The exhibition team of a home-robot maker wants a child-sized humanoid display figure that looks as if it were built from the firm's cleaning robots. The head is a round floor vacuum, the torso an air purifier and the feet two window cleaners, all life-size. Staff carry it into a hall, set its head and arms with bare hands and leave it standing free. It greets or presents, and may hold a card in each hand. It is unpowered.

It stands indoors, beyond the public's reach, on floors that aren't quite level. It is seen from close by, so it needs the gloss of the real appliances. Joints should not open slots that catch a finger. The first figure is wanted for the coming season.

| Need | Target or limit |
|---|---|
| Volume | 2 a year |
| Cost | €8,000 each, everything included |
| Appliance sizes | Vacuum Ø335 mm; purifier 350 mm wide at its hem, 275 mm high; window cleaners 218 mm square, 52 mm high, without rollers and grips |
| Overall height | 0.9 to 1.2 m |
| Standing area | Plinth of 600 × 300 mm |
| Mass | 25 kg at most |
| Payload | 0.1 kg in each hand |
| Movement | Head 40° each way; arms 80° out sideways and 100° up forward |
| Holding torque | Shoulder 3, elbow 1, wrist 0.3, neck 1, hip and knee 15, ankle 20 N·m |
| Pull at the hand against an arm joint's end of travel, torso steadied | 30 N without damage |
| Stability | Stays up when tilted 10° any way, in any pose |
| Arm joints' life | 2,000 settings without going slack |
| Service | Arms and head come off on site with hand tools |

# The design

**What tips it, and what that asks of the legs**

The figure must stand on two feet of fixed size, with a wide head on top. The outermost sole pads are centred 105 mm fore and aft of the middle, so everything depends on how high the weight lies.

Without ballast, I estimate 11 kg with its centre 555 mm up. It would tip at atan(105/555) = 11° with the arms down, and reaching arms would use up the last degree. A base plate under both feet would cure that, but it would spoil the look of two appliances standing on the floor.

So each foot carries a 15 mm steel plate of 190 × 200 mm, about 3.6 kg. A notch in its heel shifts its weight forward, because the legs stand 12 mm behind the middle of the feet. The centre drops to about 340 mm and the tipping angle rises to 17°. The upper body stays light to keep it there.

At about 180 N of weight, 180 × 0.105 = 19 N·m tips the figure fore or aft. That explains the 20 N·m asked of an ankle: beyond it the figure goes over anyway.

**A steel skeleton under thin shells**

The shells could carry the limbs, but they would need thick walls high up, where weight hurts most. Instead, a welded frame of Ø25 × 2 mm steel tube runs from a pelvis crossbar up a spine to a shoulder crossbar and a neck post. A 30 N pull at an outstretched hand acts 0.64 m from the spine's side: 19 N·m on a section modulus of 770 mm³, or 25 MPa. The 2 mm wall also takes the 1.5 mm deep countersinks in which the arms and neck lock.

The torso shells hang on two laser-cut ABS bulkheads and an aluminium pelvis plate.

**Arms that stay where they are put**

An arm is to be set 2,000 times, so it should hold without a tool. A clamp screw at each joint would hold well, but would need a key for every pose. A plain ball in a cup needs no key, but has no stops.

I use a sprung ball with a disc inside. A Ø62 mm acetal ball is slotted for a 10 mm aluminium disc, on whose pin it bends. The disc's trunnion turns in the socket, which gives the second axis. Pins in curved grooves end both movements. The disc is round and lies 0.5 mm under the ball's face in every pose, so the slot never opens for a finger.

A coil spring on a shoulder screw draws the ball into its cup with 780 N at the shoulder and 320 N at the elbow. The cup touches the ball about 18 mm from the socket's axis, on a slope of 35°. At a friction of 0.2, the shoulder's cup holds 780/cos 35° × 0.2 × 0.018 = 3.4 N·m. The spring's seat adds about 1 N·m, so the total is over 4 N·m. The elbow, worked the same way, holds over 1.5 N·m.

The wrist is an aluminium knuckle pressed on the forearm's end by 110 N. Its face gives 0.25 N·m and the spring seat 0.09 N·m. The neck is an acetal hub on an aluminium pivot: 320 N × 0.2 × 20 mm = 1.3 N·m.

The claw is rigid and stands open, so by itself it would drop a card. A leaf of 0.6 mm spring steel, held under the wrist screw's head, presses the card on one finger with about 5 N. At a friction of 0.2 on both faces it holds 5 × 0.2 × 2 = 2 N, twice the weight of 0.1 kg.

**Legs that are clamped, not sprung**

Sprung balls like the shoulder's would need about five times the spring force to hold 20 N·m. Rigid legs would be simplest, but could not be trimmed to a floor that slopes.

Each hip, knee and ankle is therefore a pair of steel wings lapped on a bronze washer and clamped by a shoulder screw with an M8 thread. Tightened to 20 N·m, it presses with about 12 kN, and 12,000 × 0.2 × 0.010 m = 24 N·m holds the swivel. A 5 mm key reaches it through a hole in the ball cover.

Hips and ankles trim by ±2°. At ±5° the figure would tip at about 8° with both arms stretched the same way. The knee stops at straight and frees by only 2°, because a standing figure needs no more. Lands on the wing ends form the stops.

**Nineteen plastic shapes at two figures a year**

The shells, their trims and the claw come to 19 printed shapes. If a simple mould costs €3,000, the set costs €57,000. Spread over ten figures, that is €5,700 each, most of the €8,000. So they are printed in nylon powder, then filled, sanded and gloss-painted. Shell walls are mostly 2.5 mm, and 3 mm in the feet.

The rest follows the same rule of no tooling:

- Limb sleeves are sawn from Ø42 × 2 mm PVC pipe, with turned ABS plugs cemented in the arms and collars set in silicone in the legs.
- Plates are laser-cut, and so are the claws' leaves, which are then bent.
- Joints are turned and milled.
- Screws, pins, steel washers, magnets and pads are bought.

There are no cables or hoses.

**Building it, and taking it apart in a hall**

The frame is welded and coated, then takes the pelvis plate and the finished legs. Skirt, waist bulkhead and chest follow. The waist bulkhead is slotted, so it slides round the spine from the front. The arms are built on the bench and pushed onto the shoulder crossbar. Top bulkhead, deck, neck and head close the figure.

A cone-point set screw locks each arm, reached through a hole in the chest's back. Another locks the neck pivot, reached through the back of the neck column, so head and pivot lift off together. To trim the legs, staff slacken the same clamp on both, lean the body by hand and tighten again.

**Check against the brief**

| Target | Verdict |
|---|---|
| 2 a year | Met: no piece needs a mould |
| €8,000 | Not costed; printing, sawn pipe and laser-cut plate serve it, but quotes for all parts, painting and assembly must be added up before release |
| Appliance sizes | Met: Ø335; 349 mm hem and 275 mm height; 218 mm square feet, 52 mm high |
| Height | Met: 1,053 mm over the turret |
| Plinth | Met: feet cover about 490 × 235 mm, rollers included |
| Mass | Met: budget 16 kg; the pieces add up nearer 18 kg, so the first figure is to be weighed |
| Payload | Met by calculation, to be tried with 0.1 kg: the outstretched arm carries it, which takes about 2.1 N·m, and the claw's leaf holds 2 N; a large card held out level may still turn under the leaf |
| Movement | Met: head ±45°, arms 90° out and 120° forward |
| Holding torque | Met by calculation at a friction of 0.2, to be tested; the wrist is closest, 0.34 against 0.3 N·m |
| 30 N at the hand | Met by calculation, to be tested: the elbow's stop groove bears 16 MPa in ABS, which yields at about 40 |
| 10° tilt in any pose | Met by calculation, to be tested: about 11° with the legs on their stops |
| 2,000 settings | To be tested; 0.1 mm of wear costs the shoulder spring only about 11 N of 780 |
| Service | Met: hexagon keys only |
| No slots that catch fingers | Arm slots stay filled; to be tried by hand |
| Gloss | Not shown yet: a painted print is to be compared with the appliances |
| Coming season | Not shown: needs the opening date and the suppliers' lead times |

The tilt target is the tightest. At worst the legs are on their stops and both arms, with 0.1 kg in each hand, are stretched the same way. The centre of weight starts 107 mm from the front pads and 103 mm from the rear ones:

- Forward, the lean takes 14 mm and the arms 21 mm. That leaves 72 mm at a height of 360 mm, and atan(72/360) = 11.3°.
- Backward, the freed knees add to the lean, which takes 20 mm, and the arms take 13 mm. That leaves 70 mm at a height of 345 mm, and atan(70/345) = 11.5°.

Three weak spots stay open:

- A push of about 19 N at the head tips the figure, and about 13 N in the worst pose, so staff steady the torso while setting the head or an arm. The exhibition team must say whether that will do; if not, the feet need more ballast.
- The legs trim only fore and aft, and the ankles by no more than 2°, so a sideways or steeper slope stays. The team is to be asked how far its floors slope; beyond this range the feet need height-adjustable pads.
- About 80 N at the hand, turned against the elbow's stop, would crush the ABS groove. If staff may pull that hard, the elbow socket must be aluminium.

design.py (build123d, millimetres) builds the pieces and their assembly, and ends with product, the parts list, where each made piece names the folder of its shop programs. Its other words: bodies: what moves as one, the first standing still; joins: how the copies of a body hold; joints: a tree, each at 0 in the pose drawn; stops: copies that meet at the end of a range; springs: their two ends; order: each copy with the way it comes from, and how far; show: about six seconds of the product at work; yearly: how many are made in a year; spec: the ratings, loads, sizes and flows of such a product; drives: what moves each axis; tools: tool points with their payload. Part 1 of 3:

FILE: design.py
"""Hand-posed humanoid display figure, without power: its head is shaped like a floor vacuum, its torso like an air purifier, its feet like window cleaners."""

from functools import cache
from math import cos, degrees, radians, sin, sqrt, tan
from types import SimpleNamespace

from build123d import *


# Skeleton. The figure faces -y; side -1 is its right.
SIDES = (-1, 1)
HIP_X, ANKLE_Z, LEG_LINK = 94, 115, 220
KNEE_Z, HIP_Z = ANKLE_Z + LEG_LINK, ANKLE_Z + 2 * LEG_LINK
SHOULDER_X, SHOULDER_Z = 196, 825
UPPER_ARM, FOREARM = 218, 175
HEAD_Z = 964

# Pose
HEAD_TURN, LIFT, TOE_IN = -10, 26, 4
ELBOW_TWIST = {-1: 32, 1: 64}
ELBOW_BEND = {-1: 52, 1: 36}
WRIST_TURN = {-1: 10, 1: 0}

# Ranges. A knee is locked straight on its stop, and is free by 2 degrees the other way, so that it seats on one land only.
# Hips and ankles are trimmed until the figure stands upright; with all of them on their stops and both arms stretched the same way, it still bears a tilt of 11 degrees.
NECK_RANGE, SWING_RANGE, LIFT_RANGE = (-45, 45), (-45, 120), (10, 90)
TWIST_RANGE, BEND_RANGE, WRIST_RANGE = (-90, 90), (0, 100), (-90, 90)
TRIM_RANGE, KNEE_RANGE = (-2, 2), (-2, 0)

# Common sizes
WALL, FOOT_WALL, LEAD_IN = 2.5, 3, 0.5  # the upper shells are thinner, to keep the weight low
SLEEVE_D, SLEEVE_WALL = 42, 2
SLEEVE_BORE = SLEEVE_D - 2 * SLEEVE_WALL
GLUE_GAP, TUBE_SLIP, SLIP = 0.3, 0.2, 0.1  # on the diameter: in raw pipe, on raw tube, between turned faces
END_ROUND, END_TALL = 6, 8  # the rounded top of each limb
BOSS_D, PILOT_D, CLEAR_D = 8, 2.3, 3.4  # for tapping screws 2.9
M4_CLEAR, M5_CLEAR, M6_CLEAR = 4.5, 5.5, 6.6
STOP_PIN_D, STOP_PIN_L, STOP_PLAY, GROOVE_DEPTH, STOP_PROUD = 6, 18, 0.2, 8, 7
PRINT_GAP, KEY_HOLE_D = 0.5, 6
SHELL_GAP, INLAY_GAP = 1.2, 0.7  # across a large and a small print that nests in another, both painted
# A socket is locked on its tube by a cone-point set screw ISO 4027, which finds its countersink from 2 mm away; the tube's sawn end stands clear of the floor
LOCK_SCREW_D, LOCK_SCREW_L, LOCK_TIP_D, LOCK_HOLE_D, LOCK_SINK_D, END_GAP = 8, 10, 2, 4, 7, 1
WASHER_M10, WASHER_M6 = (10.5, 20, 2), (6.4, 12, 1.6)  # ISO 7089
CONTACT = (28, 5, 1.5)

# Head, from its underside
HEAD_R, HEAD_FOOT_R, HEAD_SEAM_R = 167.5, 164, 165.5
HEAD_BELLY_Z, HEAD_SEAM_Z, HEAD_TOP_Z, HEAD_CROWN_Z = 28, 49, 70, 72
BUMPER_END_Y, SEAM = 15, 1
COVER_R, COVER_BORE_R = 163, 158.5
WINDOW_T, WINDOW_Z, WINDOW_H, WINDOW_ARC = 2, 51, 16, 180
STRIP_R, STRIP_T, STRIP_Z, STRIP_H, STRIP_ARC, STRIP_SLANT = 165.5, 2, 10, 8, 98, 40
HEAD_CONTACT_ZS, HEAD_CONTACT_R = (30, 43), 165
TURRET_AT, TURRET_D, TURRET_H, TURRET_ROUND, TURRET_PEG_D, TURRET_PEG_H = (0, -140), 28, 19, 5, 20, 4
LID_R, LID_T, LID_SEAT_Z, HATCH = 98, 3, 69, (92, 70)
MAGNET_D, MAGNET_H, MAGNET_R, MAGNET_ANGLES = 6, 2, 84, (0, 120, 240)  # three pairs hold the lid with 12 N
POST_R, POST_ANGLES, POST_D = 146, (-158, -112, -50, 50, 112, 158), 11
BUMPER_BOSS_R, BUMPER_BOSS_ANGLES, BUMPER_BOSS_Z = 156, (-76, -28, 28, 76), 6
WHEEL_WELL, WHEEL_X, BIN_WELL, HEAD_RIB_H = (34, 84, 12.5), 112, (152, 96), 10
CASTER_AT, CASTER_D, FAN_AT, FAN_D = (0, -118), 32, (0, 116), 64
SPACER_R, SPACER_ANGLES, SPACER_D, SPACER_WALL, SPACER_H = 65, (60, 180, 300), 10, 2, 48
HEAD_SCREW_Z = 55

# Neck
HEAD_PLATE_D, PLATE_T, HEAD_PLATE_HOLE, CLINCH_HOLE = 160, 3, 22, 5.4
HUB_D, HUB_H, HUB_SCREW_R, HUB_SCREW_ANGLES, HUB_PILOT_D, HUB_PILOT_DEPTH = 56, 24, 21, (0, 120, 240), 2.8, 11
JOURNAL_D, JOURNAL_H, HUB_WAY_D, NECK_STOP_R, NECK_PIN_L = 24, 12, 10.5, 21.5, 14
PIVOT_FLANGE_D, PIVOT_FLANGE_T, PIVOT_D, PIVOT_H, PIVOT_SCREW_Z = 54, 11, 42, 46, -34
PIVOT_Z = HEAD_Z - PLATE_T - HUB_H
COLUMN_D, COLUMN_WALL, COLUMN_Z, COLUMN_H = 110, 2.2, 880, 79
COLUMN_KEY_Z = PIVOT_Z + PIVOT_SCREW_Z - COLUMN_Z

# Chest, from the waist: half width against height, and the half depth at the waist and at the widest place
WAIST_Z, CHEST_H, CHEST_STEPS = 740, 144, 12
CHEST_WAIST, CHEST_WIDEST = (137, 133), (162, 143)  # depths
CHEST_SIDE = [(CHEST_WAIST[0], 0), (145, 28), (152, 56), (158, 84), (CHEST_WIDEST[0], 112), (159, 126), (150, 137), (CHEST_WAIST[0], CHEST_H)]
# The shoulders are cut back to sloping facets beside an upright core: ovals of the facets as height, half width and half depth
FACETS, CHEST_CORE = ((96, 190, 136), (146, 132, 78)), (139, 190)
RING_R, RING_W, LEDGE_R, LEDGE_Z = 128, 4, 118, 135
VENT_Z, VENT_H, VENT_ANGLES = 92, 9, (-76, -51)
CHEST_LUG_R, CHEST_LUG_ANGLES = 106, (-150, -30, 30, 150)
WAIST_SCREW_R, WAIST_SCREW_ANGLES, WAIST_LUG_T = 110, (-135, -45, 45, 135), 4
DECK_RIM_Z, DECK_CROWN_Z, DECK_WELL_R = 883, 887, 68
BULKHEAD_T, TOP_BULKHEAD_Z, BULKHEAD_HUB_R, BULKHEAD_ARM_W, BULKHEAD_REACH, BULKHEAD_BLEND = 4, 864, 48, 30, 10, 8

# Skirt, from the top of its hem trim: an oval flare that grows out of a round core
SKIRT_Z = 619
SKIRT_H = WAIST_Z - SKIRT_Z
FLARE_HEM, FLARE_WAIST, CORE_HEM_R, CORE_WAIST_R = (171, 137), (136, 120), 140, 133
SKIRT_SPLIT_Y, BAND_H, BAND_T, TRIM_H, TRIM_PROUD = -46, 8, 1.2, 7, 1.5
SKIRT_CONTACT_ZS, SKIRT_CONTACT_ANGLE = (11, 26), 9
PELVIS_Z, PELVIS_T, PELVIS_PLATE, PELVIS_SCREW_OVAL = 624, 1.5, (162, 130), (151, 119)
PELVIS_SCREW_ANGLES = {"front": (-48, 0, 48), "rear": (-150, -95, 95, 150)}

# Welded frame
TUBE_D, TUBE_WALL, COPE_BACK, CROSSBAR_Z, CROSSBAR_L, VENT_D = 25, 2, 7, 665, 230, 4
SEAT_DEPTH = 30  # of the neck pivot's blind bore
NECK_POST_TOP = PIVOT_Z - PIVOT_H + SEAT_DEPTH - END_GAP
FLANGE_W, FLANGE_T, FLANGE_SCREW_R, WELD_GAP = 62, 4, 32, 0.3
TAB, TAB_SCREW_Y = (36, 84), 32
POST_COPE_BACK = 8

# Arm joints, along z from the ball's centre toward the socket. 100 N at the claw, which tips the figure sideways, bends the ball's neck with 26 MPa.
BALL_D, NECK_D, NECK_ROOT_D, NECK_END, NECK_BLEND = 62, 26, 33, 34, 3
STEM_END, STEM_SCREW_Z, STEM_SCREW_D, STEM_SCREW_L, STEM_SCREW_HOLE = 60, -52, 6, 40, 6.05
PLUG_END, PLUG_WAY_D = 64, 22  # with the ball out, a long key and shims reach the next joint's screw through the plug
DISC_D, DISC_T, SLOT_W = 61, 10, 10.2  # a slot wide enough for a cutter that reaches the ball's middle
# The disc is round and fills the slot in every pose, 0.5 under the ball's face, so that no pocket opens for a finger.
# Its heel, which passes the slot's round end, is bevelled on both sides, from this many degrees before the bend to as many after it
SLOT_END, DISC_HEEL_R, HEEL_BEVEL, HEEL_SPARE = 26, 25.2, 30, 30
TRUNNION_D, TRUNNION_PLAY, TRUNNION_Z, TRUNNION_END, DRAW_THREAD_DEPTH = 33, 0.2, 31.5, 43.5, 15
PIVOT_PIN_D, PIVOT_PIN_L, PIVOT_PIN_Y, PIVOT_HOLE_D = 8, 50, -20, 8.1
BEND_STOP_R, BEND_PIN_L, BEND_PIN_Y, TWIST_STOP_R, TWIST_PIN_Z = 15, 35, -15, 11.5, 33.5
DRAW_SHANK_D, DRAW_SHANK_L, DRAW_THREAD_D, DRAW_THREAD_L, DRAW_CORE_D = 10, 50, 8, 13, 6.8  # shoulder screw ISO 7379
CUP_RIM_Z, CUP_FLOOR_Z, WEB_Z, WEB_HOLE_D, CHAMBER_D = 24.5, 45, 55.5, 10.5, 24
ELBOW_COLLAR_Z, ELBOW_SOCKET_END, ELBOW_CHAMBER_D = 46, 72, 21
# An arm's sleeve is clocked by a notch in each end: the upper takes the stem screw, the lower a pin in the spigot
SLEEVE_PIN_D, SLEEVE_PIN_L, SLEEVE_PIN_Z, STEM_SCREW_PROUD, NOTCH_SPARE = 4, 8, 13, 0.5, 0.5
BAR_SEAT_Z, LOCK_SCREW_Z, SHOULDER_SOCKET_END = 94, 112, 126
SOCKET_WAIST_D, SOCKET_WAIST_ZS = 30, (57, 103)  # inside the chest the shoulder socket is turned thin
LOCK_ACCESS_D = 10
SPRING_L = 34
# Springs: wire, outside diameter, active coils, free and fitted length; 780, 320 and 110 N.
# At a friction of 0.2 the shoulder then holds 4.2 N m, twice the outstretched arm with its payload, and the elbow 1.7
STRONG_SPRING, LIGHT_SPRING, WRIST_SPRING = (4, 22, 4, 41, SPRING_L), (2.8, 18, 5, 43, SPRING_L), (1.6, 10, 5, 20, 15)

# Wrist and claw, from the end of the forearm
WRIST_RIM, WRIST_ROUND = 4, 3
KNUCKLE_D, KNUCKLE_T, PEG_D, PEG_H, WRIST_STOP_R = 32, 6, 12, 14, 11
WRIST_SHANK_D, WRIST_SHANK_L, WRIST_THREAD_D, WRIST_THREAD_L = 6, 30, 5, 9.5  # shoulder screw ISO 7379
WRIST_PLUG_H = PEG_H + WRIST_SHANK_L - WRIST_SPRING[4] - 2 * WASHER_M6[2]
CLAW_R, CLAW_Z, CLAW_W, GRIP_R, GRIP_Z, MOUTH_W, PALM_Z, CLAW_EDGE = 33, -31, 36, 24.5, -38, 34, -13, 0.8
# A leaf under the wrist screw's head presses a card on one finger. It is bent so that its free end would stand 6 mm past the finger's face, which gives 5 N
CLIP_W, CLIP_T, CLIP_BEND, CARD_T = 12, 0.6, 1, 0.5

# Leg swivels, from the pivot
COVER_BALL_D, COVER_WALL, COVER_TOP, COVER_SPLIT = 58, 2.5, 23.5, 0.6
COVER_SCREWS, COVER_SCREW_Y = [(-17.4, 15), (17.4, 15)], 3.5
FITTING_D, FITTING_L, LAP_Z = 28, 48, 18
# The end of each wing has two lands, one of which comes down flat on the other fitting's shoulder at each end of the range.
# They bear 150 N m with the clamp slack, more than the leg's tube. Between them the end is hollowed
LAND_START, LAND_RELIEF = 5, 1
# A 5 mm key reaches the clamp bolt through the ball cover. At 20 N m it presses the wings on a bronze washer with 12 kN, through a conical spring washer,
# and at a friction of 0.2 the swivel holds 24 N m. A quarter turn back leaves a third of that, and half a turn frees it; the cover keeps the bolt from coming out
CLAMP_SHANK_D, CLAMP_SHANK_L, CLAMP_THREAD_D, CLAMP_THREAD_L, CLAMP_KEY_HOLE_D = 10, 16, 8, 13, 6.5  # shoulder screw ISO 7379 in reamed holes
BOLT_WASHER = (10.5, 23, 2.8)  # DIN 6796 as fitted; 3.2 high when free
FRICTION_T, NUT_SEAT_X, NUT_SEAT_BACK = 1, 7, 12
NUT_T, TAIL_W, TAIL_GAP = 8, 16, 0.3  # nut and friction washer each have a square tail, which a shoulder of the fitting keeps from turning
SETTING_D, SETTING_Y = 5, 14.5  # a rod of this size, laid in the notches of both wings, keeps a swivel straight while it is first clamped
CORE_D, CORE_WALL, CORE_START = 22, 2, 24
COLLAR_TOP, COLLAR_END, SPACER_COLLAR_H, SLEEVE_START = 33, FITTING_L - 1, 12, 24
CLAMP_FACE_X = FRICTION_T / 2
LEG_SLEEVE_L = LEG_LINK - COLLAR_TOP - END_TALL - SLEEVE_START
HIP_SLEEVE_L = PELVIS_Z - 1 - HIP_Z - SLEEVE_START
UPPER_SLEEVE_L = UPPER_ARM - NECK_END - END_TALL - ELBOW_COLLAR_Z
FORE_SLEEVE_L = FOREARM - NECK_END - END_TALL - WRIST_RIM
PIN_NOTCH = (SLEEVE_PIN_D + SLIP, SLEEVE_PIN_Z + NOTCH_SPARE)  # width, and depth to the centre of its round end
STEM_NOTCH = (STEM_SCREW_D + SLIP, -STEM_SCREW_Z - NECK_END - END_TALL + NOTCH_SPARE)

# Feet, from the floor under their middle
FOOT_W, FOOT_CORNER, FOOT_H, FOOT_EDGE, FOOT_SEAM_Z = 218, 20, 52, 6, 12
LEG_IN, LEG_BACK, PLINTH_TOP = 30, 12, 83
PAD_D, PAD_T, PAD_XY, SOLE_T, SOLE_RECESS = 20, 4, (88, 99), 5, 2
BALLAST, BALLAST_T, BALLAST_CORNER, FOOT_SCREW_XY = (190, 200), 15, 20, 76
HEEL_NOTCH = (114, 52)  # brings the ballast's weight forward, so that the figure is as hard to tip backward as forward
FINGER_HOLE_D, FINGER_HOLE_Y = 30, -30  # to lift the plate by
BALLAST_Z = PAD_T + SOLE_T
ANKLE_FLANGE_Z = BALLAST_Z + BALLAST_T
ANKLE_FLANGE_D, ANKLE_FLANGE_T, ANKLE_SCREW_R, ANKLE_BORE_D = 60, 7, 22.5, 18
ANKLE_POST_H = ANKLE_Z - CORE_START - ANKLE_FLANGE_Z
EXHAUST_Y, EXHAUST = 62, (106, 13)
DIAL_Y, DIAL_R, DIAL_H, DIAL_GRIP = -14, 57, 5, (104, 14, 20)
LENS_X, LENS_Z, LENS_D, LENS_PEG_D, LENS_SEAT = 22, 32, 24, 18, 1.5
HANDLE, HANDLE_Y, HANDLE_BAR = (126, 22, 27), -18, 7
PANE_Y, PANE, BUTTON_AT, BUTTON = -80, (60, 12, 2), (-64, -54), (20, 13)
TOE_SEAM_Y, TOE_SEAM = -99, (1.5, 1)
ROLLER_D, ROLLER_H, ROLLER_SEAT, ROLLER_RECESS_D = 18, 9, 6, 6.5
ROLLERS = {-1: [(-112, 30)], 1: [(-103, -103), (103, -103)]}
SIDE_LEDGE, EAR_BLEND = (24, 110), 4

UP = (Align.CENTER, Align.CENTER, Align.MIN)
DOWN = (Align.CENTER, Align.CENTER, Align.MAX)
BIG = 500


def around(radius, angles):
    """Points on a circle or an oval, by their angle from the front."""
    a, b = radius if isinstance(radius, tuple) else (radius, radius)
    return [(a * sin(radians(t)), -b * cos(radians(t))) for t in angles]


def corners_of(half_x, half_y):
    return [(x, y) for x in (-half_x, half_x) for y in (-half_y, half_y)]


def span(limits):
    return limits[1] - limits[0]


def section(points, rounds=()):
    """A half section for turning about z, from (r, z) corners; rounds are (r, z, radius)."""
    with BuildSketch(Plane.XZ) as half:
        with BuildLine():
            Polyline(*points, close=True)
        make_face()
        for r, z, radius in rounds:
            fillet(half.vertices().sort_by_distance((r, z, 0))[0], radius)
    return half.sketch


def pegs(places, z, diameter, height, mode=Mode.ADD):
    with Locations(*[(x, y, z) for x, y in places]):
        Cylinder(diameter / 2, height, align=UP, mode=mode)


def holes(places, z, diameter, height):
    pegs(places, z, diameter, height, Mode.SUBTRACT)


def cross_hole(origin, direction, diameter, depth):
    with Locations(Plane(origin, z_dir=direction)):
        Cylinder(diameter / 2, depth, align=UP, mode=Mode.SUBTRACT)


def lock_seat(x, z):
    """The countersunk hole for a lock screw, in the back of a frame tube."""
    with Locations(Plane((x, TUBE_D / 2, z), z_dir=(0, 1, 0))):
        CounterSinkHole(LOCK_HOLE_D / 2, LOCK_SINK_D / 2, TUBE_D / 2, counter_sink_angle=90)


def stop_arc(radius, sweep):
    """The arc between the end centres of a curved slot in which a pin travels through sweep degrees."""
    return sweep - 2 * degrees(STOP_PLAY / radius)


def stop_slot(plane, radius, middle, sweep):
    arc = stop_arc(radius, sweep)
    with BuildSketch(plane) as slot:
        SlotArc(Edge.make_circle(radius, start_angle=middle - arc / 2, end_angle=middle + arc / 2), STOP_PIN_D + 2 * STOP_PLAY)
    return slot.sketch


def oval_loft(rows, ruled=False):
    with BuildPart() as body:
        for z, a, b in rows:
            with BuildSketch(Plane.XY.offset(z)):
                Ellipse(a, b)
        loft(ruled=ruled)
    return body.part


def front_arc(inner_r, thickness, z, height, arc):
    """A band about z, centred on the front."""
    with BuildPart() as band:
        with BuildSketch(Plane.XZ.rotated((0, 0, -90 - arc / 2))):
            with Locations((inner_r, z)):
                Rectangle(thickness, height, align=Align.MIN)
        revolve(axis=Axis.Z, revolution_arc=arc)
    return band.part


def radial_ribs(angles, inner_r, outer_r, z, width, height):
    for angle in angles:
        with Locations(Rot(0, 0, angle) * Pos(0, -(inner_r + outer_r) / 2, z)):
            Box(width, outer_r - inner_r, height, align=UP)


def contact_pockets(places):
    """A pad behind the wall and a pocket for each charging contact."""
    with Locations(*places):
        Box(CONTACT[0] + 6, CONTACT[1] + 5, 4, align=DOWN)
        Box(CONTACT[0] + PRINT_GAP, CONTACT[1] + PRINT_GAP, 6, align=UP, mode=Mode.SUBTRACT)


def tube(diameter, wall, length):
    with BuildPart() as piece:
        with BuildSketch():
            Circle(diameter / 2)
            Circle(diameter / 2 - wall, mode=Mode.SUBTRACT)
        extrude(amount=length)
    return piece.part


def arm_sleeve(length):
    """A length of pipe with a notch in the back of each end."""
    with BuildPart() as sleeve:
        add(tube(SLEEVE_D, SLEEVE_WALL, length))
        with BuildSketch(Plane.XZ):
            for z, (width, depth) in ((0, PIN_NOTCH), (length, STEM_NOTCH)):
                with Locations((0, z)):
                    SlotCenterToCenter(2 * depth, width, rotation=90)
        extrude(amount=-SLEEVE_D, mode=Mode.SUBTRACT)
    return sleeve.part


# ---------------------------------------------------------------- head

MAGNETS = around(MAGNET_R, MAGNET_ANGLES)
HEAD_CONTACTS = [Pos(0, -HEAD_CONTACT_R, z) * Rot(90, 0, 0) for z in HEAD_CONTACT_ZS]


@cache
def head_side():
    """The barrel that chassis and bumper share."""
    with BuildPart() as side:
        with BuildSketch(Plane.XZ):
            with BuildLine():
                outer = ThreePointArc((HEAD_FOOT_R, WALL), (HEAD_R, HEAD_BELLY_Z), (HEAD_SEAM_R, HEAD_SEAM_Z))
                inner = ThreePointArc((HEAD_FOOT_R - WALL, WALL), (HEAD_R - WALL, HEAD_BELLY_Z), (HEAD_SEAM_R - WALL, HEAD_SEAM_Z))
                Line(outer @ 0, inner @ 0)
                Line(outer @ 1, inner @ 1)
            make_face()
        revolve(axis=Axis.Z)
    return side.part


def slanted_strip(thickness, grow):
    """The bumper strip, whose ends slant in toward its top, grown all round."""
    with BuildPart() as strip:
        add(front_arc(STRIP_R, thickness, -grow, STRIP_H + 2 * grow, STRIP_ARC + 2))
        for s in SIDES:
            with Locations(Rot(0, 0, s * STRIP_ARC / 2) * Pos(0, -STRIP_R, 0) * Rot(0, s * STRIP_SLANT, 0) * Pos(0, 0, grow)):
                Box(6 * STRIP_H, 4 * STRIP_H, 2 * STRIP_H, align=UP, mode=Mode.SUBTRACT)
    return strip.part


def make_head_chassis():
    wheels = [(s * WHEEL_X, 0) for s in SIDES]
    with BuildPart() as chassis:
        add(head_side())
        with Locations((0, BUMPER_END_Y + SEAM, 0)):
            Box(BIG, BIG, BIG, align=(Align.CENTER, Align.MAX, Align.MIN), mode=Mode.SUBTRACT)
        revolve(section([(HUB_D / 2, 0), (HEAD_FOOT_R - 2, 0), (HEAD_FOOT_R, WALL), (HUB_D / 2, WALL)]), Axis.Z)
        add(front_arc(POST_R + 1, 2.5, WALL, HEAD_RIB_H, 220))  # rib behind the bumper
        with BuildSketch(Plane.XY.offset(WALL)):
            RectangleRounded(BIN_WELL[0], BIN_WELL[1], 10)
            RectangleRounded(BIN_WELL[0] - 5, BIN_WELL[1] - 5, 7.5, mode=Mode.SUBTRACT)
            with Locations(FAN_AT):
                Circle(FAN_D / 2 + 2.5)
                Circle(FAN_D / 2, mode=Mode.SUBTRACT)
        extrude(amount=HEAD_RIB_H)
        radial_ribs((-135, -62, 62, 135), 84, POST_R + 2, WALL, 2.5, HEAD_RIB_H)
        with BuildSketch():  # wheel and caster wells, open below
            with Locations(*wheels):
                RectangleRounded(WHEEL_WELL[0] + 5, WHEEL_WELL[1] + 5, 8.5)
            with Locations(CASTER_AT):
                Circle(CASTER_D / 2 + 2.5)
        extrude(amount=WHEEL_WELL[2])
        with BuildSketch():
            with Locations(*wheels):
                RectangleRounded(WHEEL_WELL[0], WHEEL_WELL[1], 6)
            with Locations(CASTER_AT):
                Circle(CASTER_D / 2)
        extrude(amount=WHEEL_WELL[2] - 2.5, mode=Mode.SUBTRACT)
        posts = around(POST_R, POST_ANGLES)
        pegs(posts, WALL, POST_D, HEAD_SEAM_Z - WALL)
        holes(posts, 0, 7, HEAD_SEAM_Z - WALL)
        holes(posts, 0, CLEAR_D, HEAD_SEAM_Z)
        pads = around(BUMPER_BOSS_R, BUMPER_BOSS_ANGLES)
        pegs(pads, WALL, 9.4, BUMPER_BOSS_Z - WALL)
        holes(pads, 0, 6.4, BUMPER_BOSS_Z - WALL)
        holes(pads, 0, CLEAR_D, BUMPER_BOSS_Z)
        spacers = around(SPACER_R, SPACER_ANGLES)
        pegs(spacers, WALL, SPACER_D + 4, 4)
        holes(spacers, WALL, SPACER_D + 0.5, 4)
        holes(spacers, 0, M4_CLEAR, WALL)
    return chassis.part


def make_head_bumper():
    bosses = around(BUMPER_BOSS_R, BUMPER_BOSS_ANGLES)
    with BuildPart() as bumper:
        add(head_side())
        with Locations((0, BUMPER_END_Y, WALL + 0.5)):
            Box(BIG, BIG, HEAD_SEAM_Z - WALL - 1, align=(Align.CENTER, Align.MAX, Align.MIN), mode=Mode.INTERSECT)
        add(front_arc(STRIP_R - 3.5, 3, STRIP_Z - 2, STRIP_H + 4, STRIP_ARC + 2))
        add(slanted_strip(5, 0.2).translate((0, 0, STRIP_Z)), mode=Mode.SUBTRACT)
        pegs(bosses, BUMPER_BOSS_Z, BOSS_D, 14)
        radial_ribs(BUMPER_BOSS_ANGLES, BUMPER_BOSS_R, HEAD_FOOT_R, BUMPER_BOSS_Z, 5, 14)
        holes(bosses, BUMPER_BOSS_Z, PILOT_D, 12)
        contact_pockets(HEAD_CONTACTS)
    return bumper.part


def make_head_cover():
    posts, spacers = around(POST_R, POST_ANGLES), around(SPACER_R, SPACER_ANGLES)
    roof_z = HEAD_TOP_Z - WALL
    with BuildPart() as cover:
        revolve(section([(0, LID_SEAT_Z), (LID_R + 0.5, LID_SEAT_Z), (LID_R + 0.5, HEAD_CROWN_Z), (COVER_R, HEAD_TOP_Z), (COVER_R, HEAD_SEAM_Z), (COVER_BORE_R, HEAD_SEAM_Z),
                         (COVER_BORE_R, roof_z), (LID_R + 4, roof_z + 1.5), (LID_R + 3, LID_SEAT_Z - WALL), (0, LID_SEAT_Z - WALL)], [(COVER_R, HEAD_TOP_Z, 2.5)]), Axis.Z)
        add(front_arc(COVER_R - WINDOW_T, 5, WINDOW_Z - 0.2, WINDOW_H + 0.4, WINDOW_ARC + 0.4), mode=Mode.SUBTRACT)
        for angle in (-22, 0, 22):  # openings behind the window
            with Locations(Rot(0, 0, angle) * Pos(0, -COVER_R, WINDOW_Z + 3)):
                Box(54, 20, WINDOW_H - 6, align=UP, mode=Mode.SUBTRACT)
        pegs(posts, HEAD_SEAM_Z, BOSS_D + 1, roof_z + 1 - HEAD_SEAM_Z)
        radial_ribs(POST_ANGLES, POST_R, COVER_BORE_R + 1, HEAD_SEAM_Z + 4, 2.5, roof_z - 3 - HEAD_SEAM_Z)
        holes(posts, HEAD_SEAM_Z, PILOT_D, 12)
        pegs(spacers, WALL + SPACER_H, SPACER_D + 3, LID_SEAT_Z - WALL - SPACER_H)
        holes(spacers, HEAD_SCREW_Z, 8, HEAD_TOP_Z - HEAD_SCREW_Z)
        holes(spacers, WALL + SPACER_H, M4_CLEAR, 10)
        with BuildSketch(Plane.XY.offset(LID_SEAT_Z)):
            RectangleRounded(*HATCH, 10)
        extrude(amount=-WALL, mode=Mode.SUBTRACT)
        pegs(MAGNETS, LID_SEAT_Z - WALL - 1, MAGNET_D + 5, 1)
        holes(MAGNETS, LID_SEAT_Z - MAGNET_H, MAGNET_D + GLUE_GAP, MAGNET_H)
        holes([TURRET_AT], HEAD_TOP_Z, TURRET_D + PRINT_GAP, 5)
        holes([TURRET_AT], HEAD_TOP_Z - 6, TURRET_PEG_D + PRINT_GAP, 6)
    return cover.part


def make_head_lid():
    with BuildPart() as lid:
        Cylinder(LID_R, LID_T, align=UP)
        holes([(0, LID_R + 4)], 0, 28, LID_T)  # finger notch
        holes(MAGNETS, 0, MAGNET_D + GLUE_GAP, MAGNET_H)
    return lid.part


def make_head_window():
    with BuildPart() as window:
        add(front_arc(COVER_R - WINDOW_T, WINDOW_T, 0, WINDOW_H, WINDOW_ARC))
    return window.part


def make_bumper_strip():
    with BuildPart() as strip:
        add(slanted_strip(STRIP_T, 0))
    return strip.part


def make_turret():
    r, peg = TURRET_D / 2, TURRET_PEG_D / 2
    with BuildPart() as turret:
        revolve(section([(0, -TURRET_PEG_H), (peg - LEAD_IN, -TURRET_PEG_H), (peg, LEAD_IN - TURRET_PEG_H), (peg, 0), (r, 0), (r, TURRET_H), (0, TURRET_H)], [(r, TURRET_H, TURRET_ROUND)]), Axis.Z)
    return turret.part


def make_contact():
    with BuildPart() as contact:
        with BuildSketch():
            RectangleRounded(CONTACT[0], CONTACT[1], 1)
        extrude(amount=CONTACT[2])
    return contact.part


def make_head_spacer():
    return tube(SPACER_D, SPACER_WALL, SPACER_H)


# ---------------------------------------------------------------- neck


def make_head_plate():
    with BuildPart() as plate:
        Cylinder(HEAD_PLATE_D / 2, PLATE_T, align=UP)
        holes([(0, 0)], 0, HEAD_PLATE_HOLE, PLATE_T)
        holes(around(HUB_SCREW_R, HUB_SCREW_ANGLES), 0, 4, PLATE_T)
        holes(around(SPACER_R, SPACER_ANGLES), 0, CLINCH_HOLE, PLATE_T)
    return plate.part


def make_neck_hub():
    r, bore, way = HUB_D / 2, JOURNAL_D / 2, HUB_WAY_D / 2
    with BuildPart() as hub:
        revolve(section([(bore + LEAD_IN, 0), (r - LEAD_IN, 0), (r, LEAD_IN), (r, HUB_H - LEAD_IN), (r - LEAD_IN, HUB_H), (way, HUB_H), (way, JOURNAL_H + 1), (bore, JOURNAL_H + 1), (bore, LEAD_IN)]), Axis.Z)
        extrude(stop_slot(Plane.XY, NECK_STOP_R, 90, span(NECK_RANGE)), GROOVE_DEPTH, dir=(0, 0, 1), mode=Mode.SUBTRACT)
        holes(around(HUB_SCREW_R, HUB_SCREW_ANGLES), HUB_H - HUB_PILOT_DEPTH, HUB_PILOT_D, HUB_PILOT_DEPTH)
    return hub.part


def make_neck_pivot():
    journal, flange, body, seat = (JOURNAL_D - SLIP) / 2, PIVOT_FLANGE_D / 2, PIVOT_D / 2, (TUBE_D + TUBE_SLIP) / 2
    floor, core, c = SEAT_DEPTH - PIVOT_H, DRAW_CORE_D / 2, LEAD_IN
    with BuildPart() as pivot:
        revolve(section([(core, JOURNAL_H), (journal - c, JOURNAL_H), (journal, JOURNAL_H - c), (journal, 0), (flange - c, 0), (flange, -c), (flange, -PIVOT_FLANGE_T), (body, -PIVOT_FLANGE_T),
                         (body, c - PIVOT_H), (body - c, -PIVOT_H), (seat + c, -PIVOT_H), (seat, c - PIVOT_H), (seat, floor), (core, floor)]), Axis.Z)
        holes([(0, 0)], JOURNAL_H - DRAW_THREAD_DEPTH, DRAW_THREAD_D, DRAW_THREAD_DEPTH)  # M8
        holes([(0, NECK_STOP_R)], STOP_PROUD - NECK_PIN_L, STOP_PIN_D, NECK_PIN_L)
        cross_hole((0, 0, PIVOT_SCREW_Z), (0, 1, 0), LOCK_SCREW_D, PIVOT_D)  # M8
    return pivot.part


def make_neck_column():
    with BuildPart() as column:
        add(tube(COLUMN_D, COLUMN_WALL, COLUMN_H))
        cross_hole((0, 0, COLUMN_KEY_Z), (0, 1, 0), KEY_HOLE_D, COLUMN_D)  # a key reaches the neck's set screw here, and head and pivot lift off together
    return column.part


# ---------------------------------------------------------------- chest

FLANGE_SCREWS = around(FLANGE_SCREW_R, (-135, -45, 45, 135))
LOCK_SCREW_X = SHOULDER_X - LOCK_SCREW_Z


@cache
def chest_body(inset):
    """Ovals at even steps along the side line, the skin moved inward by inset."""
    side = Edge.make_spline([Vector(a, z) for a, z in CHEST_SIDE])
    depth_rate = (CHEST_WIDEST[1] - CHEST_WAIST[1]) / (CHEST_WIDEST[0] - CHEST_WAIST[0])
    rows = []
    for k in range(CHEST_STEPS + 1):
        p, t = side @ (k / CHEST_STEPS), side % (k / CHEST_STEPS)
        z = p.Y + inset * (t.X if k else -0.3)
        rows.append((z, p.X - inset * t.Y, CHEST_WAIST[1] + (p.X - CHEST_WAIST[0]) * depth_rate - inset * t.Y))
    return oval_loft(rows)


def shoulder_facets(inset):
    """What is cut from the chest's shoulders, with facets and core moved inward by inset."""
    low, high = FACETS[0][0], FACETS[1][0]
    with BuildPart() as scoop:
        with BuildSketch(Plane.XY.offset(low + 1)):
            Rectangle(BIG, 2 * (CHEST_WIDEST[1] + WALL))
            Ellipse(CHEST_CORE[0] - inset, CHEST_CORE[1] - inset, mode=Mode.SUBTRACT)
        extrude(amount=high - low - 2)
        add(oval_loft([(z, a - 1.5 * inset, b - 1.5 * inset) for z, a, b in FACETS], ruled=True), mode=Mode.SUBTRACT)
    return scoop.part


def vent_wedge(grow):
    """The room that the chest's side vent takes, grown all round."""
    slack = degrees(grow / CHEST_WIDEST[0])
    arc = span(VENT_ANGLES) + 2 * slack
    return front_arc(RING_R, 50, VENT_Z - VENT_H / 2 - grow, VENT_H + 2 * grow, arc).rotate(Axis.Z, sum(VENT_ANGLES) / 2)


def make_chest_shell():
    lug_top = TOP_BULKHEAD_Z - WAIST_Z
    top_lugs, waist_lugs = around(CHEST_LUG_R, CHEST_LUG_ANGLES), around(WAIST_SCREW_R, WAIST_SCREW_ANGLES)
    with BuildPart() as room:
        add(chest_body(WALL))
        add(shoulder_facets(WALL), mode=Mode.SUBTRACT)
    with BuildPart() as chest:
        add(chest_body(0))
        add(shoulder_facets(0), mode=Mode.SUBTRACT)
        add(room.part, mode=Mode.SUBTRACT)
        pegs([(0, 0)], LEDGE_Z - WALL, 2 * RING_R + 5, CHEST_H - LEDGE_Z + 2)
        holes([(0, 0)], LEDGE_Z, 2 * RING_R, 20)
        holes([(0, 0)], LEDGE_Z - WALL, 2 * LEDGE_R, 20)
        pegs(top_lugs, lug_top - 14, BOSS_D + 2, 14)
        radial_ribs(CHEST_LUG_ANGLES, CHEST_LUG_R, 145.3, lug_top - 14, 6, 14 - 1)
        holes(top_lugs, lug_top - 12, PILOT_D, 12)
        pegs(waist_lugs, 0, 16, WAIST_LUG_T)
        radial_ribs(WAIST_SCREW_ANGLES, WAIST_SCREW_R, 134, 0, 16, WAIST_LUG_T)
        holes(waist_lugs, 0, CLEAR_D, WAIST_LUG_T)
        for s in SIDES:
            cross_hole((0, 0, SHOULDER_Z - WAIST_Z), (s, 0, 0), SLEEVE_D + 2, SHOULDER_X)
            cross_hole((0, SLEEVE_D / 2, SHOULDER_Z - WAIST_Z), (s, 0, 0), LOCK_ACCESS_D, SHOULDER_X)  # notch that passes the slackened lock screw
            cross_hole((s * LOCK_SCREW_X, 0, SHOULDER_Z - WAIST_Z), (0, 1, 0), LOCK_ACCESS_D, SHOULDER_X)  # an arm comes off through this hole's screw
        add(vent_wedge(INLAY_GAP / 2).translate((0, 0, INLAY_GAP / 2)), mode=Mode.SUBTRACT)  # the vent is glued on the opening's lower edge
    return chest.part


def make_chest_vent():
    with BuildPart() as vent:
        add(vent_wedge(0))
        add(chest_body(0.5), mode=Mode.INTERSECT)
        add(chest_body(4), mode=Mode.SUBTRACT)
    return vent.part


def make_deck():
    """From the top bulkhead upward."""
    base = TOP_BULKHEAD_Z + BULKHEAD_T
    floor, crown, rim, ledge = COLUMN_Z - base, DECK_CROWN_Z - base, DECK_RIM_Z - base, WAIST_Z + LEDGE_Z - base
    r, way, spigot = RING_R - RING_W - SHELL_GAP, TUBE_D / 2 + 0.5, COLUMN_D / 2 - COLUMN_WALL - 0.4
    with BuildPart() as deck:
        revolve(section([(way, floor), (spigot - 2.5, floor), (spigot - 2.5, floor + 8), (spigot - 1, floor + 8), (spigot, floor + 7), (spigot, floor), (DECK_WELL_R - 3, floor), (DECK_WELL_R, crown), (r, rim), (r, ledge),
                         (r - WALL, ledge), (r - WALL, rim - WALL), (DECK_WELL_R + 2, crown - WALL), (DECK_WELL_R - 1, floor - WALL), (way, floor - WALL)], [(DECK_WELL_R, crown, 2), (r, rim, 1.5)]), Axis.Z)
        radial_ribs(range(0, 360, 60), DECK_WELL_R, r - 1, ledge + 1, 2.5, rim - ledge - 3)
        pegs(FLANGE_SCREWS, 0, 13, floor - 1)
        holes(FLANGE_SCREWS, 0, M5_CLEAR, floor)
    return deck.part


def make_deck_ring():
    outer, inner, tall = RING_R - SHELL_GAP / 2, RING_R - RING_W - SHELL_GAP / 2, CHEST_H - LEDGE_Z
    with BuildPart() as ring:
        revolve(section([(inner, 0), (outer - LEAD_IN, 0), (outer, LEAD_IN), (outer, tall), (inner, tall - 1)]), Axis.Z)
    return ring.part


def spider(screw_r, angles, screw_d):
    """A bulkhead: a hub for the spine's flange, and an arm that reaches past each screw of the shell."""
    with BuildPart() as plate:
        with BuildSketch() as outline:
            Circle(BULKHEAD_HUB_R)
            for end in around(screw_r + BULKHEAD_REACH - BULKHEAD_ARM_W / 2, angles):
                SlotCenterPoint((end[0] / 2, end[1] / 2), end, BULKHEAD_ARM_W)
            fillet(outline.vertices().filter_by(lambda v: abs(Vector(v).length - BULKHEAD_HUB_R) < 0.01 and abs(v.Y) > 1), BULKHEAD_BLEND)
        extrude(amount=BULKHEAD_T)
        holes(FLANGE_SCREWS, 0, M5_CLEAR, BULKHEAD_T)
        holes(around(screw_r, angles), 0, screw_d, BULKHEAD_T)
    return plate.part


def make_top_bulkhead():
    with BuildPart() as bulkhead:
        add(spider(CHEST_LUG_R, CHEST_LUG_ANGLES, CLEAR_D + 0.4))
        holes([(0, 0)], 0, TUBE_D + 1, BULKHEAD_T)
    return bulkhead.part


def make_waist_bulkhead():
    with BuildPart() as bulkhead:
        add(spider(WAIST_SCREW_R, WAIST_SCREW_ANGLES, M4_CLEAR))
        with BuildSketch():  # it slides over the spine from the front
            SlotCenterPoint((0, BULKHEAD_HUB_R), (0, 0), TUBE_D + 1)
        extrude(amount=BULKHEAD_T, mode=Mode.SUBTRACT)
    return bulkhead.part


# ---------------------------------------------------------------- skirt


def at_height(hem, waist, z):
    return hem + (waist - hem) * z / SKIRT_H


SKIRT_CONTACTS = [Rot(0, 0, SKIRT_CONTACT_ANGLE) * Pos(0, 1.8 - at_height(CORE_HEM_R, CORE_WAIST_R, z), z) * Rot(85, 0, 0) for z in SKIRT_CONTACT_ZS]


def skirt_body(inset, low, high):
    """The solid skirt between two heights, its skin moved inward by inset."""
    with BuildPart() as body:
        add(oval_loft([(z, *(at_height(h, w, z) - inset for h, w in zip(FLARE_HEM, FLARE_WAIST))) for z in (low, high)], ruled=True))
        with Locations((0, 0, low)):
            Cone(*(at_height(CORE_HEM_R, CORE_WAIST_R, z) - inset for z in (low, high)), high - low, align=UP)
    return body.part


def keep_half(half):
    """Keeps what lies before or behind the skirt's side seams."""
    front = half == "front"
    with Locations((0, SKIRT_SPLIT_Y + (-SEAM if front else SEAM), 0)):
        Box(BIG, BIG, BIG, align=(Align.CENTER, Align.MAX if front else Align.MIN, Align.CENTER), mode=Mode.INTERSECT)


@cache
def skirt_wall():
    """The whole skirt with its bosses for pelvis plate and waist bulkhead."""
    low, high = PELVIS_Z + PELVIS_T - SKIRT_Z, SKIRT_H - BULKHEAD_T
    lower = around(PELVIS_SCREW_OVAL, PELVIS_SCREW_ANGLES["front"] + PELVIS_SCREW_ANGLES["rear"])
    upper = around(WAIST_SCREW_R, WAIST_SCREW_ANGLES)
    with BuildPart() as bosses:
        for places, z in ((lower, low), (upper, high - 14)):
            pegs(places, z, BOSS_D + 1, 14)
            for x, y in places:
                with Locations(Plane((x, y, z), x_dir=(x, y, 0), z_dir=(0, 0, 1))):
                    Box(30, 5, 14, align=(Align.MIN, Align.CENTER, Align.MIN))
        holes(lower, low, PILOT_D, 12.5)
        holes(upper, high - 12, PILOT_D, 12)
        add(skirt_body(WALL - 0.7, 0, SKIRT_H), mode=Mode.INTERSECT)
    with BuildPart() as skirt:
        add(skirt_body(0, 0, SKIRT_H - 0.5))
        add(skirt_body(WALL, -1, SKIRT_H), mode=Mode.SUBTRACT)
        add(bosses.part)
    return skirt.part


def make_skirt_shell():
    with BuildPart() as shell:
        add(skirt_wall())
        keep_half("rear")
    return shell.part


def make_skirt_bumper():
    with BuildPart() as rebate:
        pegs([(0, 0)], SKIRT_H - BAND_H - 0.5, BIG, 2 * BAND_H)
        add(skirt_body(BAND_T, SKIRT_H - 2 * BAND_H, SKIRT_H + 2 * BAND_H), mode=Mode.SUBTRACT)
    with BuildPart() as bumper:
        add(skirt_wall())
        keep_half("front")
        add(rebate.part, mode=Mode.SUBTRACT)
        contact_pockets(SKIRT_CONTACTS)
    return bumper.part


def make_waist_window():
    low = SKIRT_H - BAND_H - 0.5
    with BuildPart() as window:
        add(skirt_body(-0.2, low, low + BAND_H))
        add(skirt_body(BAND_T - 0.05, low - 1, SKIRT_H + 1), mode=Mode.SUBTRACT)
        keep_half("front")
    return window.part


def hem_trim(half):
    with BuildPart() as trim:
        add(skirt_body(-TRIM_PROUD, -TRIM_H, 0))
        add(skirt_body(WALL + 0.3, 0, 3))  # locating tongue
        add(skirt_body(WALL + 3.5, -TRIM_H - 1, 4), mode=Mode.SUBTRACT)
        keep_half(half)
    return trim.part


def make_front_hem_trim():
    return hem_trim("front")


def make_rear_hem_trim():
    return hem_trim("rear")


# ---------------------------------------------------------------- frame

TAB_SCREWS = [(s * HIP_X, k * TAB_SCREW_Y) for s in SIDES for k in SIDES]
PELVIS_SCREWS = around(PELVIS_SCREW_OVAL, PELVIS_SCREW_ANGLES["front"] + PELVIS_SCREW_ANGLES["rear"])
SPINE_L = SHOULDER_Z - CROSSBAR_Z - 2 * COPE_BACK
NECK_POST_L = NECK_POST_TOP - SHOULDER_Z - COPE_BACK
NECK_LOCK_Z = PIVOT_Z + PIVOT_SCREW_Z - SHOULDER_Z - COPE_BACK
SHOULDER_BAR_L = 2 * (SHOULDER_X - BAR_SEAT_Z - END_GAP)
HIP_POST_L = CROSSBAR_Z - POST_COPE_BACK - HIP_Z - CORE_START
CORE_L = LEG_LINK - 2 * CORE_START


def cope(z):
    cross_hole((-TUBE_D, 0, z), (1, 0, 0), TUBE_D, 2 * TUBE_D)


def make_spine():
    with BuildPart() as spine:
        add(tube(TUBE_D, TUBE_WALL, SPINE_L))
        cope(-COPE_BACK)
        cope(SPINE_L + COPE_BACK)
    return spine.part


def make_neck_post():
    with BuildPart() as post:
        add(tube(TUBE_D, TUBE_WALL, NECK_POST_L))
        cope(-COPE_BACK)
        lock_seat(0, NECK_LOCK_Z)
    return post.part


def crossbar(length):
    with BuildPart() as bar:
        with BuildSketch(Plane.YZ):
            Circle(TUBE_D / 2)
            Circle(TUBE_D / 2 - TUBE_WALL, mode=Mode.SUBTRACT)
        extrude(amount=length / 2, both=True)
    return bar.part


def make_pelvis_crossbar():
    with BuildPart() as bar:
        add(crossbar(CROSSBAR_L))
        holes([(0, 0)], 0, VENT_D, TUBE_D)  # vents for the welds
        holes([(s * HIP_X, 0) for s in SIDES], -TUBE_D, VENT_D, TUBE_D)
    return bar.part


def make_shoulder_crossbar():
    with BuildPart() as bar:
        add(crossbar(SHOULDER_BAR_L))
        holes([(0, 0)], -TUBE_D, VENT_D, 2 * TUBE_D)
        for s in SIDES:
            lock_seat(s * LOCK_SCREW_X, 0)
    return bar.part


def make_hip_post():
    with BuildPart() as post:
        add(tube(CORE_D, CORE_WALL, HIP_POST_L))
        cope(HIP_POST_L + POST_COPE_BACK)
    return post.part


def make_spine_flange():
    with BuildPart() as flange:
        with BuildSketch():
            RectangleRounded(FLANGE_W, FLANGE_W, 8)
        extrude(amount=FLANGE_T)
        holes([(0, 0)], 0, TUBE_D + WELD_GAP, FLANGE_T)
        holes(FLANGE_SCREWS, 0, 5, FLANGE_T)
    return flange.part


def make_pelvis_tab():
    with BuildPart() as tab:
        with BuildSketch():
            SlotOverall(TAB[1], TAB[0], rotation=90)
        extrude(amount=FLANGE_T)
        holes([(0, 0)], 0, CORE_D + WELD_GAP, FLANGE_T)
        holes([(0, s * TAB_SCREW_Y) for s in SIDES], 0, 6, FLANGE_T)
    return tab.part


def pelvis_outline():
    """Four arcs that follow the oval of the skirt."""
    a, b = PELVIS_PLATE
    corners = around(PELVIS_PLATE, (-125, -55, 55, 125))
    with BuildSketch() as outline:
        with BuildLine():
            for start, middle, end in zip(corners, [(-a, 0), (0, -b), (a, 0), (0, b)], corners[1:] + corners[:1]):
                ThreePointArc(start, middle, end)
        make_face()
    return outline.sketch


def make_pelvis_plate():
    with BuildPart() as plate:
        extrude(pelvis_outline(), PELVIS_T, dir=(0, 0, 1))
        holes([(s * HIP_X, 0) for s in SIDES], 0, FITTING_D + 1.5, PELVIS_T)
        holes(TAB_SCREWS, 0, M6_CLEAR, PELVIS_T)
        holes(PELVIS_SCREWS, 0, CLEAR_D, PELVIS_T)
    return plate.part


# ---------------------------------------------------------------- arms

SPIGOT_D = SLEEVE_BORE - GLUE_GAP
BALL_R = BALL_D / 2
SWING_MIDDLE = sum(SWING_RANGE) / 2
LOCK_WAYS = [Vector(-sin(radians(SWING_MIDDLE)), s * cos(radians(SWING_MIDDLE)), 0) for s in SIDES]  # one of the two points backward, on either side


def ball_blank():
    """A ball whose neck tapers to the stem."""
    neck, root = NECK_D / 2, NECK_ROOT_D / 2
    root_z = -sqrt(BALL_R ** 2 - root ** 2)
    with BuildPart() as blank:
        with BuildSketch(Plane.XZ) as half:
            with BuildLine():
                ThreePointArc((root, root_z), (BALL_R, 0), (0, BALL_R))
                Polyline((0, BALL_R), (0, -STEM_END), (neck - LEAD_IN, -STEM_END), (neck, LEAD_IN - STEM_END), (neck, -NECK_END), (root, root_z))
            make_face()
            fillet(half.vertices().sort_by_distance((root, root_z, 0))[0], NECK_BLEND)
        revolve(axis=Axis.Z)
    return blank.part


def make_arm_ball():
    with BuildPart() as ball:
        add(ball_blank())
        with BuildSketch(Plane.YZ):  # slot for the disc
            with Locations((0, BALL_D - SLOT_END)):
                SlotCenterToCenter(2 * BALL_D, SLOT_W, rotation=90)
        extrude(amount=BALL_D, both=True, mode=Mode.SUBTRACT)
        cross_hole((0, PIVOT_PIN_Y - 1, 0), (0, 1, 0), PIVOT_PIN_D, BALL_D)  # both pins go in from behind
        cross_hole((0, BEND_PIN_Y - 1, -BEND_STOP_R), (0, 1, 0), STOP_PIN_D, BALL_D)
        cross_hole((0, -NECK_D, STEM_SCREW_Z), (0, 1, 0), STEM_SCREW_D, 2 * NECK_D)  # M6
    return ball.part


def disc_blank():
    r, c = (TRUNNION_D - TRUNNION_PLAY) / 2, LEAD_IN
    with BuildPart() as blank:
        Sphere(DISC_D / 2)
        revolve(section([(0, 0), (r, 0), (r, TRUNNION_END - c), (r - c, TRUNNION_END), (0, TRUNNION_END)]), Axis.Z)
    return blank.part


HEEL_TIP_R = BALL_R + 0.5  # the bevel's cone has its point here, outside the rim
HEEL_TIP_Y = DISC_T / 2 - (HEEL_TIP_R - DISC_HEEL_R) * tan(radians(HEEL_BEVEL))


def heel_ends(sweep):
    return (-HEEL_SPARE, sweep + HEEL_SPARE)

def heel_bevel(sweep):
    """What is cut from one side of the disc's heel: a flat cone, led round the rim, that runs out at both ends."""
    first, last = heel_ends(sweep)
    reach = HEEL_TIP_R - DISC_HEEL_R + 1
    top = HEEL_TIP_Y + reach * tan(radians(HEEL_BEVEL))
    with BuildPart() as bevel:
        with BuildSketch(Plane((0, 0, 0), x_dir=(sin(radians(first)), 0, -cos(radians(first))), z_dir=(cos(radians(first)), 0, sin(radians(first))))):
            Polygon((HEEL_TIP_R, HEEL_TIP_Y), (HEEL_TIP_R + reach, top), (HEEL_TIP_R - reach, top), align=None)
        revolve(axis=Axis((0, 0, 0), (0, -1, 0)), revolution_arc=last - first)
        for x, z in around(HEEL_TIP_R, (first, last)):
            with Locations(Plane((x, HEEL_TIP_Y, z), x_dir=(x, 0, z), z_dir=(0, 1, 0))):
                Cone(0, reach, top - HEEL_TIP_Y, align=UP)
    return bevel.part


def disc(sweep):
    """It fills the ball's slot, and its trunnion turns in the socket."""
    with BuildPart() as piece:
        add(disc_blank())
        with Locations(*[(0, s * (DISC_T + DISC_D) / 2, TRUNNION_Z) for s in SIDES]):
            Box(2 * DISC_D, DISC_D, 2 * DISC_D, align=DOWN, mode=Mode.SUBTRACT)
        bevel = heel_bevel(sweep)
        add([bevel, bevel.mirror(Plane.XZ)], mode=Mode.SUBTRACT)
        extrude(stop_slot(Plane.XZ, BEND_STOP_R, sweep / 2 - 90, sweep), DISC_T, both=True, mode=Mode.SUBTRACT)
        cross_hole((0, -DISC_T, 0), (0, 1, 0), PIVOT_HOLE_D, 2 * DISC_T)
        holes([(0, 0)], TRUNNION_END - DRAW_THREAD_DEPTH, DRAW_THREAD_D, DRAW_THREAD_DEPTH)  # M8
        holes([(0, 0)], TRUNNION_END - DRAW_THREAD_DEPTH - 3, DRAW_CORE_D, 3)
        holes([(-TWIST_STOP_R, 0)], TWIST_PIN_Z, STOP_PIN_D, STOP_PIN_L)
    return piece.part


def make_shoulder_disc():
    return disc(span(LIFT_RANGE))


def make_elbow_disc():
    return disc(span(BEND_RANGE))


def socket_body(outside, bore, sweep):
    """outside runs from the cup's rim to the far end, bore from there back to the web."""
    r, c, end = SLEEVE_D / 2, LEAD_IN, outside[-1][1]
    with BuildPart() as socket:
        revolve(section([(WEB_HOLE_D / 2, CUP_RIM_Z), (r - 1, CUP_RIM_Z), (r, CUP_RIM_Z + 1), *outside, (bore[0][0] + c, end), (bore[0][0], end - c), *bore, (WEB_HOLE_D / 2, WEB_Z)]), Axis.Z)
        Sphere(BALL_R, mode=Mode.SUBTRACT)
        holes([(0, 0)], 0, TRUNNION_D, CUP_FLOOR_Z)
        extrude(stop_slot(Plane.XY.offset(CUP_FLOOR_Z), TWIST_STOP_R, 180, sweep), GROOVE_DEPTH, dir=(0, 0, 1), mode=Mode.SUBTRACT)
    return socket.part


def make_elbow_socket():
    r, spigot, end = SLEEVE_D / 2, SPIGOT_D / 2, ELBOW_SOCKET_END
    with BuildPart() as socket:
        add(socket_body([(r, ELBOW_COLLAR_Z), (spigot, ELBOW_COLLAR_Z), (spigot, end - 1), (spigot - 1, end)], [(ELBOW_CHAMBER_D / 2, WEB_Z)], span(TWIST_RANGE)))
        cross_hole((-r, 0, ELBOW_COLLAR_Z + SLEEVE_PIN_Z), (1, 0, 0), SLEEVE_PIN_D, SLEEVE_PIN_L)
    return socket.part


def make_shoulder_socket():
    r, seat, end = SLEEVE_D / 2, (TUBE_D + TUBE_SLIP) / 2, SHOULDER_SOCKET_END
    waist, (low, high) = SOCKET_WAIST_D / 2, SOCKET_WAIST_ZS
    with BuildPart() as socket:
        add(socket_body([(r, low), (waist, low), (waist, high), (r, high), (r, end - 1), (r - 1, end)], [(seat, BAR_SEAT_Z), (CHAMBER_D / 2, BAR_SEAT_Z), (CHAMBER_D / 2, WEB_Z)], span(SWING_RANGE)))
        for direction in LOCK_WAYS:
            cross_hole((0, 0, LOCK_SCREW_Z), direction, LOCK_SCREW_D, SLEEVE_D)  # M8
    return socket.part


def limb_end(top, end, bore_d, floor=None):
    """The rounded top of a limb, with a spigot for its sleeve below; its bore runs through, or narrows at floor to a ledge."""
    r, spigot, bore, c = SLEEVE_D / 2, SPIGOT_D / 2, bore_d / 2, LEAD_IN
    bottom = [(PLUG_WAY_D / 2, -end), (PLUG_WAY_D / 2, -floor), (bore, -floor)] if floor else [(bore + c, -end), (bore, c - end)]
    return section([(bore + c, -top), (r, -top), (r, -top - END_TALL), (spigot, -top - END_TALL), (spigot, 1 - end), (spigot - 1, -end), *bottom, (bore, -top - c)], [(r, -top, END_ROUND)])


def make_arm_plug():
    with BuildPart() as plug:
        revolve(limb_end(NECK_END, PLUG_END, NECK_D + SLIP, STEM_END), Axis.Z)
        cross_hole((0, -SLEEVE_D, STEM_SCREW_Z), (0, 1, 0), STEM_SCREW_HOLE, 2 * SLEEVE_D)
    return plug.part


def make_upper_arm_sleeve():
    return arm_sleeve(UPPER_SLEEVE_L)


def make_forearm_sleeve():
    return arm_sleeve(FORE_SLEEVE_L)


def make_wrist_plug():
    r, spigot, bore, c = SLEEVE_D / 2, SPIGOT_D / 2, PEG_D / 2, LEAD_IN
    with BuildPart() as plug:
        revolve(section([(bore + c, 0), (r, 0), (r, WRIST_RIM), (spigot, WRIST_RIM), (spigot, WRIST_PLUG_H - 1), (spigot - 1, WRIST_PLUG_H), (M6_CLEAR / 2, WRIST_PLUG_H),
                         (M6_CLEAR / 2, PEG_H + 1), (bore, PEG_H + 1), (bore, c)], [(r, 0, WRIST_ROUND)]), Axis.Z)
        extrude(stop_slot(Plane.XY, WRIST_STOP_R, 90, span(WRIST_RANGE)), GROOVE_DEPTH, dir=(0, 0, 1), mode=Mode.SUBTRACT)
        cross_hole((0, r, WRIST_RIM + SLEEVE_PIN_Z), (0, -1, 0), SLEEVE_PIN_D, SLEEVE_PIN_L)
    return plug.part


def make_knuckle():
    r, peg, c = KNUCKLE_D / 2, (PEG_D - SLIP) / 2, LEAD_IN
    with BuildPart() as knuckle:
        revolve(section([(2.5, -KNUCKLE_T), (r, -KNUCKLE_T), (r, -c), (r - c, 0), (peg, 0), (peg, PEG_H - c), (peg - c, PEG_H), (2.5, PEG_H)], [(r, -KNUCKLE_T, 1.5)]), Axis.Z)
        holes([(0, WRIST_STOP_R)], -KNUCKLE_T, STOP_PIN_D, KNUCKLE_T)
    return knuckle.part


def make_claw():
    with BuildPart() as claw:
        with BuildSketch(Plane.XZ):
            with Locations((0, -KNUCKLE_T)):
                Rectangle(3 * CLAW_R, 3 * CLAW_R, align=(Align.CENTER, Align.MAX))
            with Locations((0, GRIP_Z)):
                Circle(GRIP_R, mode=Mode.SUBTRACT)
                Rectangle(MOUTH_W, 3 * CLAW_R, align=(Align.CENTER, Align.MAX), mode=Mode.SUBTRACT)
        extrude(amount=CLAW_W / 2, both=True)
        with Locations((0, 0, CLAW_Z)):
            Sphere(CLAW_R, rotation=(0, 0, 90), mode=Mode.INTERSECT)
        fillet(claw.edges().filter_by(lambda e: e.center().Z < PALM_Z), CLAW_EDGE)
        with Locations((MOUTH_W / 2, 0, PALM_Z)):  # seat that keeps the card clip from turning
            Box((MOUTH_W + CLIP_W + PRINT_GAP) / 2, CLIP_W + PRINT_GAP, PALM_Z - GRIP_Z, align=(Align.MAX, Align.CENTER, Align.MAX), mode=Mode.SUBTRACT)
        holes([(0, 0)], GRIP_Z, M5_CLEAR, -GRIP_Z)
        holes([(0, WRIST_STOP_R)], STOP_PROUD - STOP_PIN_L - 0.5, STOP_PIN_D + PRINT_GAP, STOP_PIN_L)
    return claw.part


def make_card_clip():
    """Drawn as it stands with a card between leaf and finger."""
    back, face, low, end = -CLIP_W / 2, MOUTH_W / 2 - CARD_T, PALM_Z - CLIP_T, CLAW_Z - CLAW_R
    with BuildPart() as clip:
        extrude(section([(back, PALM_Z), (face, PALM_Z), (face, end), (face - CLIP_T, end), (face - CLIP_T, low), (back, low)],
                        [(face, PALM_Z, CLIP_BEND + CLIP_T), (face - CLIP_T, low, CLIP_BEND)]), CLIP_W / 2, both=True)
        holes([(0, 0)], low, M5_CLEAR, CLIP_T)
    return clip.part


def spring(sizes):  # drawn as the room that its coils take
    return tube(sizes[1], sizes[0], sizes[4])


def make_strong_spring():
    return spring(STRONG_SPRING)


def make_light_spring():
    return spring(LIGHT_SPRING)


def make_wrist_spring():
    return spring(WRIST_SPRING)


# ---------------------------------------------------------------- legs


def fitting_blank():
    r, bore, c = FITTING_D / 2, (CORE_D + TUBE_SLIP) / 2, LEAD_IN
    with BuildPart() as blank:
        revolve(section([(0, LAP_Z + 1), (r, LAP_Z + 1), (r, c - FITTING_L), (r - c, -FITTING_L), (bore + c, -FITTING_L), (bore, c - FITTING_L), (bore, -CORE_START), (0, -CORE_START)]), Axis.Z)
    return blank.part


def wing_end(limits):
    """In y and z, from the front to the back: a land that slopes by the forward range, the hollow, and a land that slopes by the backward range."""
    def land(y, angle):
        return (y, (LAP_Z - abs(y) * sin(radians(angle))) / cos(radians(angle)))

    back, forward, beyond = -limits[0], limits[1], FITTING_D / 2 + 1
    return [land(-beyond, forward), land(-LAND_START, forward), (0, LAP_Z - LAND_RELIEF), land(LAND_START, back), land(beyond, back)]
